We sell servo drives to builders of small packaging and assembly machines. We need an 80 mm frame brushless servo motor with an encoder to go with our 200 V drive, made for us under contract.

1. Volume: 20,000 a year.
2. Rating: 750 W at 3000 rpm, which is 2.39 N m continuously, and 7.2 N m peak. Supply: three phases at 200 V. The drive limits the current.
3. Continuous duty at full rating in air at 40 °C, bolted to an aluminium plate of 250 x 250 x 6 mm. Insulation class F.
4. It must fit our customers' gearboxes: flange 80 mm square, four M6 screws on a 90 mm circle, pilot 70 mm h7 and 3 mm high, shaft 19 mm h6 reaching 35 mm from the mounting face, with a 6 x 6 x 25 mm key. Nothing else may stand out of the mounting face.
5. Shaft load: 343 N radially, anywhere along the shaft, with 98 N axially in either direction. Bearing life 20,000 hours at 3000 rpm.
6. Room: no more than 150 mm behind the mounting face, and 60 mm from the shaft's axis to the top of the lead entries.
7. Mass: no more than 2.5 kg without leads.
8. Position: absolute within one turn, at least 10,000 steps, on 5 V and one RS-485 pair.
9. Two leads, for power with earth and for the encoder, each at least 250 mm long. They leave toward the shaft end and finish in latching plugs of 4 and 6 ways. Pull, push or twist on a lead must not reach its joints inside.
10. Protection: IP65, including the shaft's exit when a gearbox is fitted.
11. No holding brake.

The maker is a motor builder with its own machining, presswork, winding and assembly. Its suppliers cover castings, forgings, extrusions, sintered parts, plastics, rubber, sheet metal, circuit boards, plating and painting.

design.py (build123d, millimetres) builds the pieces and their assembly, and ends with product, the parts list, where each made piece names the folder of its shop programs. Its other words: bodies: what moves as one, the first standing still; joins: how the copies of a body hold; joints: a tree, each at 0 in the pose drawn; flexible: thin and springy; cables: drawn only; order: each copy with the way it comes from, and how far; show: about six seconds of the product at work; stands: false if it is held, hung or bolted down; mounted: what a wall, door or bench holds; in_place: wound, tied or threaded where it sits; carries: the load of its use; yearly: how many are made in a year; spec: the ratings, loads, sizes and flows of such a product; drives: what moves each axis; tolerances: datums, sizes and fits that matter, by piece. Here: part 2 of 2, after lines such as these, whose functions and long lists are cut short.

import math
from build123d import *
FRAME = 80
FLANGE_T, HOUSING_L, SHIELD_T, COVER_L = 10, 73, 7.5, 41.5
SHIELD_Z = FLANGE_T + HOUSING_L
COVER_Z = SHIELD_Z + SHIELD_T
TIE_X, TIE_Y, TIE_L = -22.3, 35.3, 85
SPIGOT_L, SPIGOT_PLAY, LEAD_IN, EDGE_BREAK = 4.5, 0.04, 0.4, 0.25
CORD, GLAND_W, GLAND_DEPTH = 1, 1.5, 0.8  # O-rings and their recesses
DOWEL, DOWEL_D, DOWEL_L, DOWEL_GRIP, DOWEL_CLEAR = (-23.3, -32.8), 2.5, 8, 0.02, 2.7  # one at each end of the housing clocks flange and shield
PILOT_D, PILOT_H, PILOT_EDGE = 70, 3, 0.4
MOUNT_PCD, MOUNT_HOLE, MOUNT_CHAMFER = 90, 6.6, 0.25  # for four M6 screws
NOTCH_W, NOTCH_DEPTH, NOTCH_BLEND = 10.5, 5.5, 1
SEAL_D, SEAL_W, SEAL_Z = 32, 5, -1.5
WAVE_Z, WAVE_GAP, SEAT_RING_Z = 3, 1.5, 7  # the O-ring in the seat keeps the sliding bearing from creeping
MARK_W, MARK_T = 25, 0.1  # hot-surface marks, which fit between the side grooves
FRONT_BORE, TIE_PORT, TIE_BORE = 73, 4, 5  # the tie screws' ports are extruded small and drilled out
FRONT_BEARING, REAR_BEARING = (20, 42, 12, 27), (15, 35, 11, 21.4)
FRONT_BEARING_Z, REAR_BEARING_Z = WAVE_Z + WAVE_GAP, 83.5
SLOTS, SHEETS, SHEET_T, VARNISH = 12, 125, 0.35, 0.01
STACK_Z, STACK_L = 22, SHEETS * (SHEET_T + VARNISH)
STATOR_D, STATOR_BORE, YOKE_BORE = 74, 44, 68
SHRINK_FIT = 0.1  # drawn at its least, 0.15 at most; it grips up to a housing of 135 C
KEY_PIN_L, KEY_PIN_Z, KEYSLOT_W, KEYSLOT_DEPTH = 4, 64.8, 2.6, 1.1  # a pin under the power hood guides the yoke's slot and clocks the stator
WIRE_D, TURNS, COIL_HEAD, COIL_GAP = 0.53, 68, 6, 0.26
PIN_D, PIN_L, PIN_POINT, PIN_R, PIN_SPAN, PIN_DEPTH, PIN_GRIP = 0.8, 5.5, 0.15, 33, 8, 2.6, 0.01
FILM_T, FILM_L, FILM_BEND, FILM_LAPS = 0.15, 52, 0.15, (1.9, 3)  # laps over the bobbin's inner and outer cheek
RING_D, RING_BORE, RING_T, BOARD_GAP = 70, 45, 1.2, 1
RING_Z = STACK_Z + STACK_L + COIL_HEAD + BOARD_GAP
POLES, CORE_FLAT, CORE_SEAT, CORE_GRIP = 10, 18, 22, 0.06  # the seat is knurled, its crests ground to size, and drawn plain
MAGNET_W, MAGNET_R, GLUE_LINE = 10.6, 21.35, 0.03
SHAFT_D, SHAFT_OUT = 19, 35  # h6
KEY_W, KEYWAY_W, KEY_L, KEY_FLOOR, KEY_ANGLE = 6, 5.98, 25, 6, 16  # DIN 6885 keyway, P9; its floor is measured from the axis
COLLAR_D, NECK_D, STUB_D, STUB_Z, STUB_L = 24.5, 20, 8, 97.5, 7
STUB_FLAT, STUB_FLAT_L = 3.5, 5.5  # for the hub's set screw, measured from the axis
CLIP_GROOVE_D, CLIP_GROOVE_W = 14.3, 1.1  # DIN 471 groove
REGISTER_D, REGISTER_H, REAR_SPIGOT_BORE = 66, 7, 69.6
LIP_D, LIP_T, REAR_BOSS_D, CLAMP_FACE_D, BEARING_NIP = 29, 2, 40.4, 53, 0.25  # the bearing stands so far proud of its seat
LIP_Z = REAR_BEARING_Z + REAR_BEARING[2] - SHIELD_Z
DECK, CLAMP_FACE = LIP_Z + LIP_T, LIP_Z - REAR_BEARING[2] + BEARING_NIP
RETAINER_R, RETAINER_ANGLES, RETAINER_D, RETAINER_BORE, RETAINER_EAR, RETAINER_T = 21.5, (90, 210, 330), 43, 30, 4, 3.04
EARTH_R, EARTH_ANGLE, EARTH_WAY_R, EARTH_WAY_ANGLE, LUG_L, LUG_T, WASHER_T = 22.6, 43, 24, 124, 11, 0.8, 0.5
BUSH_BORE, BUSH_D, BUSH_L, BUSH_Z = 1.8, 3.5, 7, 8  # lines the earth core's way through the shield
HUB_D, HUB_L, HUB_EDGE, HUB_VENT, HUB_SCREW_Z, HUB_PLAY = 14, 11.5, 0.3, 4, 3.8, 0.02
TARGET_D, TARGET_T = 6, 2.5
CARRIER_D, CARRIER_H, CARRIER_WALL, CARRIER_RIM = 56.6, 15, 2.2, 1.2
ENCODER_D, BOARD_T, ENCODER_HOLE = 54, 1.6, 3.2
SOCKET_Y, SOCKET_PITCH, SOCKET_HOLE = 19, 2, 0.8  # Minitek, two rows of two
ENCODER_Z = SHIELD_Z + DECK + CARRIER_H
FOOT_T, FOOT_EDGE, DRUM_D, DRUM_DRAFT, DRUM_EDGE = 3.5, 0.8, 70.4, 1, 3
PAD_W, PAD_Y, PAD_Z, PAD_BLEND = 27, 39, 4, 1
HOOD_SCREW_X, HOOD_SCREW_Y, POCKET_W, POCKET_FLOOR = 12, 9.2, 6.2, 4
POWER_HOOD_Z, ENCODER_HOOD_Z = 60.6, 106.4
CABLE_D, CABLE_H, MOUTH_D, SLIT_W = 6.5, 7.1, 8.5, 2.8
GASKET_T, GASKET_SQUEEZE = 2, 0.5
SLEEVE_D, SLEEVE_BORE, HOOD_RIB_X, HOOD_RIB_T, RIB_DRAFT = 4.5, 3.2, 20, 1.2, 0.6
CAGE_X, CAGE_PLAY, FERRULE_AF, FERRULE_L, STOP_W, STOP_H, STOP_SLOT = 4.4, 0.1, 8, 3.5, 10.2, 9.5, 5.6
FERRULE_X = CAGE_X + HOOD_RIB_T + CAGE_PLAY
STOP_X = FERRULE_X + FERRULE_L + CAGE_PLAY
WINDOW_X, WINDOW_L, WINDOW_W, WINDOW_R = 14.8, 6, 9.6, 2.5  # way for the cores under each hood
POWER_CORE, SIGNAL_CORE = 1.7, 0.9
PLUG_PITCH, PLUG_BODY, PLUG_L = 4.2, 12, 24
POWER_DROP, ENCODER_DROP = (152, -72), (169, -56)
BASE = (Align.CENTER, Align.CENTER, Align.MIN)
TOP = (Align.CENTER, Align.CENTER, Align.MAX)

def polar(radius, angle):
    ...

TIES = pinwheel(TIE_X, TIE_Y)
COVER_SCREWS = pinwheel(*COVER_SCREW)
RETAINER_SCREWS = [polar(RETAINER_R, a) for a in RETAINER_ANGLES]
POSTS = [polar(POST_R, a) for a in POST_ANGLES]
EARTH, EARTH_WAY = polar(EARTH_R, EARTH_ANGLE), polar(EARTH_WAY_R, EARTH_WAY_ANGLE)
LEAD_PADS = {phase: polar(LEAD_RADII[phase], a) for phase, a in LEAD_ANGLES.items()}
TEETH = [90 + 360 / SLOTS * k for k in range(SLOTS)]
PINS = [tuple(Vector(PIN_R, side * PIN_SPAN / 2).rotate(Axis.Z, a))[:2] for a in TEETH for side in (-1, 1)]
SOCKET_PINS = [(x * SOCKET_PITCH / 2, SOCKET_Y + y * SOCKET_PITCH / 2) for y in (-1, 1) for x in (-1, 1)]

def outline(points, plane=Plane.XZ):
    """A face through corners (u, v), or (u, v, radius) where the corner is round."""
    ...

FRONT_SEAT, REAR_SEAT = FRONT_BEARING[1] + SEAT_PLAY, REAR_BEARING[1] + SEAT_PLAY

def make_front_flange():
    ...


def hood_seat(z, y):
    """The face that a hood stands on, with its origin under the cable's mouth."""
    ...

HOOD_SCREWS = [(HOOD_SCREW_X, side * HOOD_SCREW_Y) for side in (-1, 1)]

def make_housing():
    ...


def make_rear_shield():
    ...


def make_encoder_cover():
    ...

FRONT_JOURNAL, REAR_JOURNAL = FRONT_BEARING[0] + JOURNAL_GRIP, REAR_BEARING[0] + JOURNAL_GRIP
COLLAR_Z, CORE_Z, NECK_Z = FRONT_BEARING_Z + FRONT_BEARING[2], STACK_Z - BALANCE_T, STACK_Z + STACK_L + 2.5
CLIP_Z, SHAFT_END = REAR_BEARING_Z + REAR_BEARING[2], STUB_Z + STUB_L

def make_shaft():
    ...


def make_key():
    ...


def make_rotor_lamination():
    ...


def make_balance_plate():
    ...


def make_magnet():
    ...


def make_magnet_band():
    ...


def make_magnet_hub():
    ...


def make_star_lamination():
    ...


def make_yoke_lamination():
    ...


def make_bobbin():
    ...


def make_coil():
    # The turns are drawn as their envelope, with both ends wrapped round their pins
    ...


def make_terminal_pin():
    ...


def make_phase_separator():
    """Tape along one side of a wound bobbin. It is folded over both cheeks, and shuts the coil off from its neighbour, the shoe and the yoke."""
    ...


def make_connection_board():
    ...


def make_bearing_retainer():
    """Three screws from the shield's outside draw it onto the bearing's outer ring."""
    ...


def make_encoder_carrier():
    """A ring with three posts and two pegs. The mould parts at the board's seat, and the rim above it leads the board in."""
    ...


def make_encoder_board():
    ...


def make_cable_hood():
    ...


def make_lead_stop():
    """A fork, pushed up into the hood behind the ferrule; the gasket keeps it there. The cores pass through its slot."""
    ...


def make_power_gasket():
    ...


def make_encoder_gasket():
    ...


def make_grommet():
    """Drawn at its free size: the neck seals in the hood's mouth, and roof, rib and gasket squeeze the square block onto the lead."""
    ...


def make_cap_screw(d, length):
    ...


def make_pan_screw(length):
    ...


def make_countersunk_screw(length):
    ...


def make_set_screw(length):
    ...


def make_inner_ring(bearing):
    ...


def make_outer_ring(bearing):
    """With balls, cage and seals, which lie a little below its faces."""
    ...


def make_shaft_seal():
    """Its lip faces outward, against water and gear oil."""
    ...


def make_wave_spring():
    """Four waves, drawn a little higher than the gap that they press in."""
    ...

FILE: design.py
def make_circlip():
    with BuildPart() as clip:
        with BuildSketch():
            with Locations((0, -0.45)):
                Circle(CLIP_GROOVE_D / 2 + 1.75)
            with Locations((-2.2, 8.9), (2.2, 8.9)):
                Circle(1.8)
                Circle(0.85, mode=Mode.SUBTRACT)
            Circle(CLIP_GROOVE_D / 2, mode=Mode.SUBTRACT)
            Rectangle(1, 12, align=(Align.CENTER, Align.MIN), mode=Mode.SUBTRACT)
        extrude(amount=1)
    return clip.part


def make_o_ring(bore):
    with BuildPart() as ring:
        Torus((bore + CORD) / 2, CORD / 2)
    return ring.part


def make_encoder_magnet():
    with BuildPart() as magnet:
        Cylinder(TARGET_D / 2, TARGET_T, align=BASE)
        chamfer(magnet.edges().filter_by(GeomType.CIRCLE), 0.15)
    return magnet.part


def make_sleeve(bore, outside, length):
    with BuildPart() as sleeve:
        Cylinder(outside / 2, length, align=BASE)
        Hole(bore / 2)
    return sleeve.part


def make_dowel(length):
    with BuildPart() as dowel:
        Cylinder(DOWEL_D / 2, length, align=BASE)
        chamfer(dowel.edges().filter_by(GeomType.CIRCLE), DOWEL_D / 10)
    return dowel.part


def make_lead_ferrule():
    """As the crimping die leaves it. Its bite of 0.4 into the jacket isn't drawn"""
    with BuildPart() as ferrule:
        with BuildSketch() as section:
            RegularPolygon(FERRULE_AF / 2, 6, major_radius=False)
            fillet(section.vertices(), 1)
        extrude(amount=FERRULE_L)
        Hole(CABLE_D / 2)
    return ferrule.part


def make_earth_lug():
    with BuildPart() as lug:
        with BuildSketch():
            Circle(2.9)
            Rectangle(LUG_L, 3, align=(Align.MIN, Align.CENTER))
            Circle(1.6, mode=Mode.SUBTRACT)
        extrude(amount=LUG_T)
        with BuildSketch(Plane.YZ.offset(LUG_L)):
            with Locations((0, 1.7)):
                Circle(1.65)
                Circle(0.9, mode=Mode.SUBTRACT)
        extrude(amount=-5)
    return lug.part


def make_hot_surface_mark():
    """A triangular label; its print isn't drawn."""
    half, rise = MARK_W / 2, MARK_W * math.sqrt(3) / 4
    with BuildPart() as mark:
        extrude(outline([(-half, -rise, 1), (half, -rise, 1), (0, rise, 1)], Plane.XY), amount=MARK_T)
    return mark.part


def make_encoder_socket():
    """Shrouded Minitek header, standing on z = 0 with its pins through the board."""
    with BuildPart() as socket:
        Box(7.6, 6, 6.2, align=BASE)
        with Locations((0, 0, 1.5)):
            Box(6, 4.4, 4.7, align=BASE, mode=Mode.SUBTRACT)
        with Locations((0, -2.6, 1.5)):
            Box(2.4, 0.8, 4.7, align=BASE, mode=Mode.SUBTRACT)
        with GridLocations(SOCKET_PITCH, SOCKET_PITCH, 2, 2):
            Cylinder(0.3, 2.6, align=TOP)
    return socket.part


def make_encoder_board_plug():
    """Minitek housing, keyed by its rib."""
    with BuildPart() as plug:
        Box(6.04, 4.4, 6.5, align=BASE)
        with Locations((0, -2.6, 0)):
            Box(2.2, 0.8, 6.5, align=BASE)
        with Locations((0, 0, 6.5)), GridLocations(SOCKET_PITCH, SOCKET_PITCH, 2, 2):
            Box(1.4, 1.4, 4, align=TOP, mode=Mode.SUBTRACT)
    return plug.part


def make_lead_plug(columns):
    """Mini-Universal MATE-N-LOK plug with two rows, keyed silos and a latch; the lead enters at z = 0."""
    high = 2 * PLUG_PITCH + 1.4
    with BuildPart() as plug:
        Box(columns * PLUG_PITCH + 1.4, high, PLUG_BODY, align=BASE)
        with BuildSketch(Plane.XY.offset(PLUG_BODY)) as silos:
            with GridLocations(PLUG_PITCH, PLUG_PITCH, columns, 2):
                Rectangle(3.6, 3.6)
            chamfer(silos.vertices().group_by(Axis.Y)[0], 0.7)
        extrude(amount=PLUG_L - PLUG_BODY)
        with GridLocations(PLUG_PITCH, PLUG_PITCH, columns, 2), Locations((0, 0, PLUG_L)):
            Cylinder(1.2, 9, align=TOP, mode=Mode.SUBTRACT)
        latch = [(0, 8), (1.8, 8), (1.8, 2), (3, 2), (3, 19), (2.2, 20), (0.8, 18), (1.8, 18), (1.8, 10.5), (0, 10.5)]
        extrude(outline([(high / 2 + y, z) for y, z in latch], Plane.YZ), amount=1.7, both=True)
    return plug.part


# ---------------------------------------------------------------- assembly

MOTOR = Plane((0, 0, FRAME / 2), x_dir=(0, 1, 0), z_dir=(1, 0, 0)).location
ROTOR = MOTOR * Rot(0, 0, KEY_ANGLE)
FLIP = Rot(0, 180, 0)
HOODS = [MOTOR * hood_seat(POWER_HOOD_Z, FRAME / 2).location, MOTOR * hood_seat(ENCODER_HOOD_Z, PAD_Y).location]
BOBBINS = [MOTOR * Rot(0, 0, a) * Pos(0, 0, STACK_Z + STACK_L / 2) for a in TEETH]
LEVELS = [STACK_Z + (SHEET_T + VARNISH) * k for k in range(SHEETS)]
DECK_Z = SHIELD_Z + DECK
LUG = MOTOR * Pos(*EARTH, DECK_Z) * Rot(0, 0, EARTH_ANGLE + 101)
SOCKET = MOTOR * Pos(0, SOCKET_Y, ENCODER_Z + BOARD_T)
PLUG_Z = PLUG_PITCH + 0.7
POWER_PLUG, ENCODER_PLUG = (Plane((x + 23, y, PLUG_Z), x_dir=(0, 1, 0), z_dir=(1, 0, 0)).location for x, y in (POWER_DROP, ENCODER_DROP))


def spot(place, *point):
    return tuple((place * Pos(*point)).position)


def lead(d, finish, corners, bend=3.2):
    """A cable along straight runs, joined by bends of so many diameters' radius."""
    p = [Vector(c) for c in corners]
    ways = [(b - a).normalized() for a, b in zip(p, p[1:])]
    stations = [(p[0], ways[0])]
    for corner, come, go in zip(p[1:], ways, ways[1:]):
        half = math.radians(come.get_angle(go)) / 2
        reach, bulge = bend * d * math.tan(half), bend * d * (1 / math.cos(half) - 1)
        stations += [(corner - come * reach, come), (corner + (go - come).normalized() * bulge, (come + go).normalized()), (corner + go * reach, go)]
    stations.append((p[-1], ways[-1]))
    return {"d": d, "finish": finish, "through": [["frame", [round(v, 2) for v in at], [round(v, 3) for v in way]] for at, way in stations]}


POWER_HOOD, ENCODER_HOOD = HOODS
JACKET_END, PHASE_Z = FERRULE_X + FERRULE_L, RING_Z + RING_T + 1.1
POWER_LEAD = [spot(POWER_HOOD, JACKET_END, 0, CABLE_H), spot(POWER_HOOD, -6, 0, CABLE_H), (12, 0, 133), (30, -45, 160),
              (*POWER_DROP, 128), (*POWER_DROP, PLUG_Z), spot(POWER_PLUG, 0, 0, 0)]
ENCODER_LEAD = [spot(ENCODER_HOOD, JACKET_END, 0, CABLE_H), spot(ENCODER_HOOD, -7, 0, CABLE_H), (71.5, 0, 129), (104, -22, 150),
                (*ENCODER_DROP, 118), (*ENCODER_DROP, PLUG_Z), spot(ENCODER_PLUG, 0, 0, 0)]


def power_core(finish, lane, start, *rest):
    """From its place in the jacket's end, down through gasket and housing in one of four lanes, and on to its terminal."""
    across, high = (lane - 1.5) * POWER_CORE, CABLE_H + start[1]
    way = [spot(MOTOR, across, FRAME / 2 + high, PHASE_Z), spot(MOTOR, across, 31, PHASE_Z)]
    return lead(POWER_CORE, finish, [spot(POWER_HOOD, JACKET_END, start[0], high), *way, *rest])


def phase_core(name, finish, lane, start):
    return power_core(finish, lane, start, spot(MOTOR, *LEAD_PADS[name], PHASE_Z - 0.2))


def earth_core():
    """The longest core: it is drawn through the shield as that closes, gets its lug, and is earthed on the shield's outside."""
    way = [(*EARTH_WAY, PHASE_Z + 3.5), (*EARTH_WAY, DECK_Z + 6), (*polar(EARTH_WAY_R, 102), DECK_Z + 11)]
    return power_core("green plastic", 0, (-1.8, 0), *[spot(MOTOR, *p) for p in way], spot(LUG, LUG_L + 2.7, 0, 1.7), spot(LUG, LUG_L, 0, 1.7))


def signal_core(finish, k):
    """With a loop behind the board, so that the cover draws back far enough to reach the plug."""
    x, y = SOCKET_PINS[k]
    across, down, top = k - 1.5, ENCODER_HOOD_Z + WINDOW_X + 1, ENCODER_Z + BOARD_T + 7
    level = top + 3.4 + 1.1 * k
    way = [(across, PAD_Y + CABLE_H, down), (across, 27.5 - 0.55 * across, down), (-20, 14, level), (-20, -16, level), (x, -16, level), (x, y, level), (x, y, top - 2.8)]
    return lead(SIGNAL_CORE, finish, [spot(ENCODER_HOOD, JACKET_END, across, CABLE_H), *[spot(MOTOR, *p) for p in way]])


if __name__ == "__main__":
    star, yoke, rotor_sheet = make_star_lamination(), make_yoke_lamination(), make_rotor_lamination()
    bobbin, coil, pin, separator, magnet = make_bobbin(), make_coil(), make_terminal_pin(), make_phase_separator(), make_magnet()
    sleeve, ferrule, lead_stop = make_sleeve(SLEEVE_BORE, SLEEVE_D, POCKET_FLOOR), make_lead_ferrule(), make_lead_stop()
    balance_plate, hood, grommet = make_balance_plate(), make_cable_hood(), make_grommet()
    tie_screw, encoder_screw, pan_screw = make_cap_screw(4, TIE_L), make_cap_screw(3, 25), make_pan_screw(8)
    cover_screw, retainer_screw, dowel = make_countersunk_screw(10), make_pan_screw(16), make_dowel(DOWEL_L)
    hot_mark = make_hot_surface_mark()
    assembly = Compound(children=[
        MOTOR * Pos(0, 0, FLANGE_T) * make_housing(),  # Housing-1
        MOTOR * make_front_flange(),  # Front flange-1
        MOTOR * Pos(0, 0, SHIELD_Z) * make_rear_shield(),  # Rear shield-1
        MOTOR * Pos(0, 0, COVER_Z) * make_encoder_cover(),  # Encoder cover-1
        *[MOTOR * Pos(x, y, NOTCH_DEPTH) * FLIP * tie_screw for x, y in TIES],  # Tie screw
        *[MOTOR * Pos(x, y, COVER_Z + FOOT_T - 0.04) * cover_screw for x, y in COVER_SCREWS],  # Cover screw, thread lock
        *[MOTOR * Pos(*DOWEL, z - DOWEL_L / 2) * dowel for z in (FLANGE_T, SHIELD_Z)],  # Dowel
        MOTOR * Pos(0, 0, FLANGE_T + GLAND_W / 2) * make_o_ring(FRONT_BORE),  # Flange O-ring-1
        MOTOR * Pos(0, 0, SHIELD_Z - GLAND_W / 2) * make_o_ring(STATOR_D),  # Shield O-ring-1
        MOTOR * Pos(0, 0, COVER_Z + GLAND_W / 2) * make_o_ring(REGISTER_D),  # Cover O-ring-1
        MOTOR * Pos(0, 0, SEAT_RING_Z + GLAND_W / 2) * make_o_ring(FRONT_BEARING[1]),  # Bearing O-ring-1
        MOTOR * Pos(0, 0, SEAL_Z) * make_shaft_seal(),  # Shaft seal-1
        MOTOR * Pos(0, 0, WAVE_Z) * make_wave_spring(),  # Wave spring-1
        MOTOR * Pos(0, 0, FRONT_BEARING_Z) * make_outer_ring(FRONT_BEARING),  # Front bearing outer ring-1
        ROTOR * Pos(0, 0, FRONT_BEARING_Z) * make_inner_ring(FRONT_BEARING),  # Front bearing inner ring-1
        MOTOR * Pos(0, 0, REAR_BEARING_Z) * make_outer_ring(REAR_BEARING),  # Rear bearing outer ring-1
        ROTOR * Pos(0, 0, REAR_BEARING_Z) * make_inner_ring(REAR_BEARING),  # Rear bearing inner ring-1
        MOTOR * Pos(0, 0, REAR_BEARING_Z - RETAINER_T) * make_bearing_retainer(),  # Bearing retainer-1
        *[MOTOR * Pos(x, y, DECK_Z) * retainer_screw for x, y in RETAINER_SCREWS],  # Retainer screw, thread lock
        *[MOTOR * Pos(0, 0, z) * star for z in LEVELS],  # Stator star lamination
        *[MOTOR * Pos(0, 0, z) * yoke for z in LEVELS],  # Stator yoke lamination
        *[place * bobbin for place in BOBBINS],  # Bobbin
        *[place * coil for place in BOBBINS],  # Stator coil
        *[MOTOR * Pos(x, y, RING_Z - BOARD_GAP - PIN_DEPTH) * pin for x, y in PINS],  # Terminal pin
        *[place * Rot(turn, 0, 0) * separator for place in BOBBINS for turn in (0, 180)],  # Phase separator
        MOTOR * hood_seat(KEY_PIN_Z, FRAME / 2 - KEY_PIN_L).location * make_dowel(KEY_PIN_L),  # Stator key pin-1
        MOTOR * Pos(0, 0, RING_Z) * make_connection_board(),  # Connection board-1
        MOTOR * Pos(*EARTH_WAY, SHIELD_Z + BUSH_Z) * make_sleeve(BUSH_BORE, BUSH_D, BUSH_L),  # Earth core bush-1
        LUG * make_earth_lug(),  # Earth lug-1
        LUG * Pos(0, 0, LUG_T) * make_sleeve(3.2, 7, WASHER_T),  # Earth washer-1
        LUG * Pos(0, 0, LUG_T + WASHER_T) * pan_screw,  # Earth screw-1
        ROTOR * make_shaft(),  # Shaft-1
        ROTOR * hood_seat(-SHAFT_OUT, KEY_FLOOR).location * make_key(),  # Key-1
        *[ROTOR * Pos(0, 0, z) * balance_plate for z in (CORE_Z, STACK_Z + STACK_L)],  # Balance plate
        *[ROTOR * Pos(0, 0, z) * rotor_sheet for z in LEVELS],  # Rotor lamination
        *[ROTOR * Rot(0, 0, 90 + 360 / POLES * k) * Pos(0, 0, STACK_Z) * magnet for k in range(POLES)],  # Rotor magnet
        ROTOR * Pos(0, 0, STACK_Z) * make_magnet_band(),  # Rotor band-1
        ROTOR * Pos(0, 0, CLIP_Z + 0.03) * make_circlip(),  # Circlip-1
        ROTOR * Pos(0, 0, STUB_Z) * make_magnet_hub(),  # Magnet hub-1
        ROTOR * hood_seat(STUB_Z + HUB_SCREW_Z, STUB_FLAT + 3).location * make_set_screw(3),  # Hub set screw, thread lock-1
        ROTOR * Pos(0, 0, STUB_Z + HUB_L - TARGET_T) * make_encoder_magnet(),  # Encoder magnet-1
        MOTOR * Pos(0, 0, ENCODER_Z - CARRIER_H) * make_encoder_carrier(),  # Encoder carrier-1
        MOTOR * Pos(0, 0, ENCODER_Z + BOARD_T) * FLIP * make_encoder_board(),  # Encoder board-1
        *[MOTOR * Pos(x, y, ENCODER_Z + BOARD_T) * encoder_screw for x, y in POSTS],  # Encoder screw, thread lock
        SOCKET * make_encoder_socket(),  # Encoder socket-1
        SOCKET * Pos(0, 0, 1.5) * make_encoder_board_plug(),  # Encoder board plug-1
        *[place * hood for place in HOODS],  # Cable hood
        POWER_HOOD * make_power_gasket(),  # Power hood gasket-1
        ENCODER_HOOD * make_encoder_gasket(),  # Encoder hood gasket-1
        *[place * Pos(0, 0, CABLE_H) * Rot(0, 90, 0) * grommet for place in HOODS],  # Grommet
        *[place * Pos(FERRULE_X, 0, CABLE_H) * Rot(0, 90, 0) * ferrule for place in HOODS],  # Lead ferrule
        *[place * Plane.YZ.offset(STOP_X).location * Pos(0, GASKET_T, 0) * lead_stop for place in HOODS],  # Lead stop
        *[place * Pos(x, y, 0) * sleeve for place in HOODS for x, y in HOOD_SCREWS],  # Hood sleeve
        *[place * Pos(x, y, POCKET_FLOOR) * pan_screw for place in HOODS for x, y in HOOD_SCREWS],  # Hood screw, thread lock
        *[MOTOR * Pos(0, 0, FLANGE_T + HOUSING_L / 2) * Rot(0, turn, 0) * Pos(0, 0, FRAME / 2) * hot_mark for turn in (90, -90)],  # Hot surface mark
        POWER_PLUG * make_lead_plug(2),  # Power plug-1
        ENCODER_PLUG * make_lead_plug(3),  # Encoder plug-1
    ])


def copies(name, count):
    return [f"{name}-{k + 1}" for k in range(count)]


def put(names, way, travel):
    return {"put": [names] if isinstance(names, str) else names, "from": list(way), "travel": travel}


def pack(sheets):
    return [{"put": [sheets[0]]}, *[put(sheet, REAR, 5) for sheet in sheets[1:]]]


def outward(place, *way):
    return [round(v, 4) for v in Vector(spot(place, *way)) - place.position]


FRONT, REAR, UP, DOWN = (-1, 0, 0), (1, 0, 0), (0, 0, 1), (0, 0, -1)
STARS, YOKES, ROTOR_SHEETS = (copies(name, SHEETS) for name in ("Stator star lamination", "Stator yoke lamination", "Rotor lamination"))
MAGNETS, COILS, TERMINALS = copies("Rotor magnet", POLES), copies("Stator coil", SLOTS), copies("Terminal pin", 2 * SLOTS)
SEPARATORS, DOWELS = copies("Phase separator", 2 * SLOTS), copies("Dowel", 2)
SLEEVES, HOOD_FIXINGS = copies("Hood sleeve", 4), copies("Hood screw, thread lock", 4)
MIDDLE = SHEETS // 2
FRONT_SPIGOT, REAR_SPIGOT = [0, (FRONT_BORE - SPIGOT_PLAY) / 2, FLANGE_T + SPIGOT_L / 2], [0, (STATOR_D - SPIGOT_PLAY) / 2, -SPIGOT_L / 2]
STATOR_SEAT = [0, -STATOR_D / 2, HOUSING_L / 2]

product = {
    "name": "80 mm brushless servo motor, 750 W, with encoder",
    "yearly": 20000,
    "pieces": {
        "Housing": {"folder": "housing", "material": "aluminium 6063-T6", "finish": "#29262b paint"},
        "Front flange": {"folder": "front_flange", "material": "aluminium A380", "finish": "#29262b paint"},
        "Rear shield": {"folder": "rear_shield", "material": "aluminium A380", "finish": "#29262b paint"},
        "Encoder cover": {"folder": "encoder_cover", "material": "aluminium A380", "finish": "#2d2a30 paint"},
        "Shaft": {"folder": "shaft", "material": "steel C45", "finish": "steel"},
        "Stator star lamination": {"folder": "star_lamination", "material": "electrical steel M270-35A", "finish": "steel"},
        "Stator yoke lamination": {"folder": "yoke_lamination", "material": "electrical steel M270-35A", "finish": "steel"},
        "Rotor lamination": {"folder": "rotor_lamination", "material": "electrical steel M270-35A", "finish": "steel"},
        "Balance plate": {"folder": "balance_plate", "material": "brass C260", "finish": "brass"},
        "Bobbin": {"folder": "bobbin", "material": "PPS-GF40", "finish": "#e6dcc0 plastic"},
        "Terminal pin": {"folder": "terminal_pin", "material": "brass C260", "finish": "tin"},
        "Connection board": {"folder": "connection_board", "material": "FR4", "finish": "green plastic"},
        "Bearing retainer": {"folder": "bearing_retainer", "material": "steel DC01", "finish": "zinc steel"},
        "Magnet hub": {"folder": "magnet_hub", "material": "brass C360", "finish": "brass"},
        "Encoder carrier": {"folder": "encoder_carrier", "material": "PBT-GF30", "finish": "black plastic"},
        "Encoder board": {"folder": "encoder_board", "material": "FR4", "finish": "green plastic"},
        "Cable hood": {"folder": "cable_hood", "material": "PA6-GF30 V0", "finish": "#34323a plastic"},
        "Lead stop": {"folder": "lead_stop", "material": "PA6-GF30 V0", "finish": "#34323a plastic"},
        "Power hood gasket": {"folder": "power_gasket", "material": "silicone", "finish": "black rubber"},
        "Encoder hood gasket": {"folder": "encoder_gasket", "material": "silicone", "finish": "black rubber"},
        "Grommet": {"folder": "grommet", "material": "silicone", "finish": "black rubber"},
        "Stator coil": {"bought": f"enamelled copper wire {WIRE_D} mm grade 2 class H, {TURNS} turns wound on the bobbin", "material": "copper", "finish": "copper", "grams": 16.4},
        "Phase separator": {"bought": f"self-adhesive polyester insulating tape 15 x {FILM_T}, class F, cut to {FILM_L}", "material": "PET", "finish": "white plastic", "grams": 0.16},
        "Rotor magnet": {"bought": f"NdFeB N48SH loaf magnet {STACK_L:g} x {MAGNET_W} x 3.3, nickel plated", "material": "NdFeB", "finish": "nickel", "grams": 11},
        "Rotor band": {"bought": "resin-bonded glass banding tape 0.2 mm, class F", "material": "glass fibre", "finish": "#d8cfa0 plastic", "grams": 2},
        "Encoder magnet": {"bought": "NdFeB N35SH disc magnet 6 x 2.5, diametrically magnetised", "material": "NdFeB", "finish": "nickel", "grams": 0.5},
        # Both bearings are sealed and greased for 150 C; balls, cage and seals are drawn with the outer ring
        "Front bearing outer ring": {"bought": "BEARING 6004", "grams": 46},
        "Front bearing inner ring": {"bought": "BEARING 6004", "grams": 23},
        "Rear bearing outer ring": {"bought": "BEARING 6202", "grams": 29},
        "Rear bearing inner ring": {"bought": "BEARING 6202", "grams": 16},
        "Wave spring": {"bought": "wave spring washer 35 x 41 x 0.45 for a 6004 bearing, four waves, free height 2.4, 115 N at 1.5", "material": "spring steel", "finish": "blackened steel", "grams": 1.3, "flexible": True},
        "Shaft seal": {"bought": "radial shaft seal 20x32x5 FKM", "material": "rubber FKM", "finish": "black rubber", "grams": 4},
        "Circlip": {"bought": "circlip DIN 471 15x1", "material": "spring steel", "finish": "blackened steel", "grams": 0.8, "flexible": True},
        "Key": {"bought": "parallel key DIN 6885 AB 6x6x25", "material": "steel C45", "finish": "steel", "grams": 6.9},
        # All four O-rings are fitted with silicone grease
        "Flange O-ring": {"bought": f"ORING {FRONT_BORE}x{CORD}", "material": "rubber FKM"},
        "Shield O-ring": {"bought": f"ORING {STATOR_D}x{CORD}", "material": "rubber FKM"},
        "Cover O-ring": {"bought": f"ORING {REGISTER_D}x{CORD}", "material": "rubber FKM"},
        "Bearing O-ring": {"bought": f"ORING {FRONT_BEARING[1]}x{CORD}", "material": "rubber FKM"},
        "Dowel": {"bought": f"ISO2338 {DOWEL_D}x{DOWEL_L}"},
        "Stator key pin": {"bought": f"ISO2338 {DOWEL_D}x{KEY_PIN_L}"},
        # A trade length, beyond the standard's table
        "Tie screw": {"bought": f"ISO4762 M4x{TIE_L}", "finish": "blackened steel"},
        "Cover screw, thread lock": {"bought": "ISO10642 M3x10", "finish": "blackened steel"},
        # The locking compound also seals the two threads that pass through the housing's wall
        "Hood screw, thread lock": {"bought": "ISO7045 M3x8", "finish": "blackened steel"},
        "Retainer screw, thread lock": {"bought": "ISO7045 M3x16"},
        "Earth screw": {"bought": "ISO7045 M3x8"},
        "Earth washer": {"bought": "DIN137 M3"},
        "Encoder screw, thread lock": {"bought": "ISO4762 M3x25"},
        "Hub set screw, thread lock": {"bought": "ISO4026 M3x3"},
        "Hood sleeve": {"bought": "brass spacer sleeve 3.2 x 4.5 x 4", "material": "brass C360", "finish": "nickel", "grams": 0.3},
        "Lead ferrule": {"bought": f"crimp sleeve {FERRULE_L} long, crimped on the lead's jacket to a hexagon of {FERRULE_AF} across flats", "material": "aluminium 1050-H14", "finish": "aluminium", "grams": 0.2},
        "Earth core bush": {"bought": f"silicone sleeve {BUSH_BORE} x {BUSH_D} x {BUSH_L}", "material": "silicone", "finish": "black rubber", "grams": 0.06},
        "Earth lug": {"bought": "crimp ring terminal M3 for 0.75 mm2, tinned", "material": "copper", "finish": "tin", "grams": 0.5},
        "Encoder socket": {"bought": "Amphenol Minitek 98414 shrouded socket, 4 ways, 2 A, 125 C", "material": "PA6", "finish": "white plastic", "grams": 0.3},
        "Encoder board plug": {"bought": "Amphenol Minitek 90311 keyed plug, 4 ways, 2 A, 125 C", "material": "PA6", "finish": "white plastic", "grams": 0.3},
        "Hot surface mark": {"bought": f"self-adhesive polyester label for 150 C, ISO 7010 W017 hot surface, triangle of {MARK_W}", "material": "PET", "finish": "yellow plastic", "grams": 0.04},
        "Power plug": {"bought": "AMP 172167-1 keyed plug, 4 ways, 600 V 9 A", "material": "PA6", "finish": "white plastic", "grams": 3},
        "Encoder plug": {"bought": "AMP 172168-1 keyed plug, 6 ways, 600 V 9 A", "material": "PA6", "finish": "white plastic", "grams": 4},
    },
    "bodies": {
        "frame": ["Housing-1"],
        "rotor": ["Shaft-1", "Key-1", "Front bearing inner ring-1", "Rear bearing inner ring-1", *copies("Balance plate", 2), *ROTOR_SHEETS, *MAGNETS, "Rotor band-1",
                  "Circlip-1", "Magnet hub-1", "Hub set screw, thread lock-1", "Encoder magnet-1"],
    },
    "joins": [
        # The sheets of all three packs are baked together with their bonding varnish, and the wound stator is impregnated with resin
        *[[a, b, "glue"] for stack in (STARS, YOKES, ROTOR_SHEETS) for a, b in zip(stack, stack[1:])],
        [STARS[MIDDLE], YOKES[MIDDLE], "glue"],
        *[[name, STARS[0], "glue"] for name in copies("Bobbin", SLOTS)],
        *[[sheet, "Housing-1", "press"] for sheet in YOKES],
        *[[name, "Housing-1", "press"] for name in [*DOWELS, "Stator key pin-1"]],
        *[[name, f"Bobbin-{k + 1}", "glue"] for k, name in enumerate(COILS)],
        *[[name, COILS[k // 2], "glue"] for k, name in enumerate(SEPARATORS)],
        *[[name, f"Bobbin-{k // 2 + 1}", "press"] for k, name in enumerate(TERMINALS)],
        *[[name, COILS[k // 2], "solder"] for k, name in enumerate(TERMINALS)],
        *[[name, "Connection board-1", "solder"] for name in TERMINALS],
        *[[name, "Shaft-1", "press"] for name in ROTOR_SHEETS + copies("Balance plate", 2) + ["Key-1", "Front bearing inner ring-1", "Rear bearing inner ring-1"]],
        *[[name, plate, "glue"] for name in MAGNETS for plate in copies("Balance plate", 2)],
        *[["Rotor band-1", name, "glue"] for name in MAGNETS],
        ["Encoder magnet-1", "Magnet hub-1", "glue"],
        *[[name, "Housing-1", "glue"] for name in copies("Hot surface mark", 2)],
        ["Shaft seal-1", "Front flange-1", "press"],
        ["Earth core bush-1", "Rear shield-1", "press"],
        ["Encoder socket-1", "Encoder board-1", "solder"],
        # The plug is held by its contacts and friction lock, and pulls out by hand
        ["Encoder board plug-1", "Encoder socket-1", "press"],
    ],
    "joints": [{"name": "shaft", "type": "hinge", "on": "frame", "moves": "rotor", "at": [0, 0, FRAME / 2], "axis": [1, 0, 0]}],
    # With hot magnets the shaft gives 2.39 N m at 4.9 A and 7.2 N m at 15 A; 1.26 ohms between leads.
    # At rated load, on a 250 x 250 x 6 aluminium plate in air of 40 C, it loses 90 W: frame and encoder reach 105 C, the class F winding 130 C.
    "drives": [{"joint": "shaft", "by": ["Stator coil-1", "Rotor magnet-1"], "rated": 2.39, "peak": 7.2, "speed": 18000, "brake": False}],
    # Rails, both from the servo drive in its cabinet, which also holds the fuses, limits the current and cuts the torque on a stop:
    #   three phases, 200 V, 5 A rated and 15 A peak: power plug, lead 4 x 0.75 mm2 with cores for 150 C, connection board, twelve coils in star
    #   protective earth: the fourth core of that lead, to its own screw on the rear shield, under the encoder cover
    #   5 V, 0.1 A and one RS-485 pair: encoder plug, lead 4 x 0.14 mm2 for 125 C, its screen earthed at the drive, socket on the encoder board
    "cables": [
        lead(CABLE_D, "black rubber", POWER_LEAD),
        lead(CABLE_D, "black rubber", ENCODER_LEAD),
        phase_core("U", "red plastic", 2, (0, 1.2)),
        phase_core("V", "white plastic", 1, (0, -1.2)),
        phase_core("W", "blue plastic", 3, (1.8, 0)),
        earth_core(),
        *[signal_core(finish, k) for k, finish in enumerate(("blue plastic", "black plastic", "yellow plastic", "red plastic"))],
    ],
    "order": [
        {"group": "star", "steps": [
            *pack(STARS),
            *[step for k, place in enumerate(BOBBINS) for step in (
                {"group": f"tooth {k + 1}", "steps": [
                    {"put": [f"Bobbin-{k + 1}"]}, put(TERMINALS[2 * k:2 * k + 2], REAR, 10), {"put": [COILS[k]], "in_place": "wound"},
                    put(SEPARATORS[2 * k], outward(place, 0, 1, 0), 5), put(SEPARATORS[2 * k + 1], outward(place, 0, -1, 0), 5)]},
                put(f"@tooth {k + 1}", outward(place, 1, 0, 0), 20))]]},
        {"group": "stator", "steps": [*pack(YOKES), put("@star", REAR, 60), put("Connection board-1", REAR, 10)]},
        {"group": "rotor core", "steps": pack(ROTOR_SHEETS)},
        {"group": "shield", "steps": [
            {"put": ["Rear shield-1"]}, put(["Rear bearing inner ring-1", "Rear bearing outer ring-1"], FRONT, 20), put("Bearing retainer-1", FRONT, 10),
            put(copies("Retainer screw, thread lock", 3), REAR, 20), put("Earth core bush-1", REAR, 10), put("Shield O-ring-1", FRONT, 10)]},
        # The rotor is balanced once it is banded. Both bearings are pressed on by their inner rings, the rear one through the shield's lip
        {"group": "rotor", "steps": [
            {"put": ["Shaft-1"]}, put("Balance plate-1", REAR, 90), put("@rotor core", REAR, 90),
            *[put(name, outward(ROTOR * Rot(0, 0, 90 + 360 / POLES * k), 1, 0, 0), 10) for k, name in enumerate(MAGNETS)],
            put("Balance plate-2", REAR, 45), {"put": ["Rotor band-1"], "in_place": "wound"},
            put(["Front bearing inner ring-1", "Front bearing outer ring-1"], FRONT, 60), put("@shield", REAR, 30), put("Circlip-1", REAR, 15)]},
        {"group": "flange", "steps": [{"put": ["Front flange-1"]}, put("Shaft seal-1", REAR, 25), put("Wave spring-1", REAR, 20), put("Bearing O-ring-1", REAR, 15),
                                      put("Flange O-ring-1", REAR, 10)]},
        {"group": "hub", "steps": [{"put": ["Magnet hub-1"]}, put("Encoder magnet-1", REAR, 5)]},
        {"group": "encoder", "steps": [{"put": ["Encoder board-1"]}, put("Encoder socket-1", REAR, 10)]},
        # Each lead is threaded through its hood and grommet, gets its ferrule crimped on, is drawn back against the rib, and is locked by the stop
        *[{"group": f"hood {k}", "steps": [{"put": [f"Cable hood-{k}"]}, put(f"Grommet-{k}", DOWN, 15), {"put": [f"Lead ferrule-{k}"], "path": [[6.5, 0, -0.3], [0, 0, -15]]},
                                           put(f"Lead stop-{k}", DOWN, 15)]} for k in (1, 2)],
        {"group": "cover", "steps": [{"put": ["Encoder cover-1"]}, put("Encoder hood gasket-1", UP, 12), put(SLEEVES[2:], UP, 10), put("@hood 2", UP, 15), put(HOOD_FIXINGS[2:], UP, 20)]},
        {"put": ["Housing-1"]},
        put("Stator key pin-1", UP, 10),
        # The housing is heated to 180 C, and the stator dropped in along the pin
        put("@stator", REAR, 80),
        put(DOWELS[0], FRONT, 10),
        put(DOWELS[1], REAR, 10),
        # The power hood is screwed down first; its three phases are then soldered through the open rear end
        put("Power hood gasket-1", UP, 12),
        put(SLEEVES[:2], UP, 10),
        put("@hood 1", UP, 15),
        put(HOOD_FIXINGS[:2], UP, 20),
        put("@flange", FRONT, 20),
        # The rotor runs in between two centres, one of which reaches through the flange, and is let go only when flange and shield carry both bearings
        put("@rotor", REAR, 125),
        put(copies("Tie screw", 4), FRONT, 95),
        put("Earth lug-1", REAR, 10),
        put("Earth washer-1", REAR, 10),
        put("Earth screw-1", REAR, 15),
        put("@hub", REAR, 15),
        put("Hub set screw, thread lock-1", outward(ROTOR, 0, 1, 0), 8),
        put("Encoder carrier-1", REAR, 25),
        put("@encoder", REAR, 10),
        put(copies("Encoder screw, thread lock", 3), REAR, 30),
        put("Encoder board plug-1", REAR, 10),
        # Phasing: the shaft is spun against a master encoder, and the angle of the back EMF and the sensor's error are stored in the board through its lead
        put("Cover O-ring-1", REAR, 35),
        put("@cover", REAR, 40),
        put(copies("Cover screw, thread lock", 4), REAR, 45),
        put("Hot surface mark-1", outward(MOTOR, 1, 0, 0), 10),
        put("Hot surface mark-2", outward(MOTOR, -1, 0, 0), 10),
        put("Key-1", outward(ROTOR, 0, 1, 0), 10),
        put(["Power plug-1", "Encoder plug-1"], UP, 15),
    ],

    # Spigots have 0.01 to 0.06 of play in the housing, and the bearing seats lie 0 to 0.02 over the rings
    "tolerances": {
        "Front flange": {"datums": [[0, -FRAME / 2 + 2, FLANGE_T], FRONT_SPIGOT],
                         "features": [{"at": FRONT_SPIGOT, "size": [-0.02, 0], "ra": 1.6},
                                      {"at": [0, FRONT_SEAT / 2, FLANGE_T + 1], "size": [-0.01, 0.01], "position": 0.03, "ra": 1.6},
                                      {"at": [0, PILOT_D / 2, -PILOT_H / 2 - 0.3], "size": "h7", "position": 0.04, "ra": 1.6}]},
        "Rear shield": {"datums": [[0, -FRAME / 2 + 1.5, 0], REAR_SPIGOT],
                        "features": [{"at": REAR_SPIGOT, "size": [-0.02, 0], "ra": 1.6},
                                     {"at": [0, REAR_SEAT / 2, LIP_Z / 2], "size": [-0.01, 0.01], "position": 0.03, "ra": 1.6},
                                     {"at": [0, (LIP_D + REAR_SEAT) / 4, LIP_Z], "place": 0.04},
                                     {"at": [0, -RETAINER_R + 2.5, CLAMP_FACE], "place": 0.04},
                                     {"at": [0, CARRIER_D / 2 + 0.05, DECK + 0.3], "size": "H9", "position": 0.05},
                                     {"at": [0, (REGISTER_D - SPIGOT_PLAY) / 2, SHIELD_T + REGISTER_H / 2], "size": "h8", "ra": 1.6}]},
        "Housing": {"datums": [[0, -FRAME / 2 + 1, HOUSING_L], STATOR_SEAT],
                    "features": [{"at": STATOR_SEAT, "size": [-0.03, 0], "ra": 1.6},
                                 {"at": [0, -FRONT_BORE / 2, SPIGOT_L], "size": [-0.03, 0], "position": 0.03, "ra": 1.6},
                                 {"at": [0, -FRAME / 2 + 1, 0], "place": 0.05}]},
        # The rim is blanked in a carbide die, whose size sets the shrink fit
        "Stator yoke lamination": {"features": [{"at": [0, -(STATOR_D + SHRINK_FIT) / 2, SHEET_T / 2], "size": [0, 0.02]}]},
        # The journals lie 0.001 to 0.010 over the bearings' bores
        "Shaft": {"features": [{"at": [0, -SHAFT_D / 2, -SHAFT_OUT / 2], "size": "h6", "ra": 0.8},
                               {"at": [0, FRONT_JOURNAL / 2, FRONT_BEARING_Z], "size": [-0.009, 0], "ra": 0.4},
                               {"at": [0, REAR_JOURNAL / 2, REAR_BEARING_Z + REAR_BEARING[2] / 2], "size": [-0.009, 0], "ra": 0.4}]},
    },
    "show": [{"move": {"shaft": 90}, "seconds": 0.8}, {"move": {"shaft": 180}, "seconds": 0.8}, {"move": {"shaft": -180}, "seconds": 1.4},
             {"move": {"shaft": 1080}, "seconds": 3, "steady": True}],
    "carries": [{"on": ["Shaft-1"], "newtons": 343}, {"on": ["Shaft-1"], "newtons": 98, "way": [1, 0, 0]}],
    "stands": False,
    "mounted": ["Front flange-1"],
    "spec": {"grams": 2500, "volts": 200, "watts": 750, "ip": 65, "rpm": 3000, "mates": [["Front flange-1", f"PCD {MOUNT_PCD}"]],
             "loads": [{"joint": "shaft", "newton_metres": 7.2}]},
}
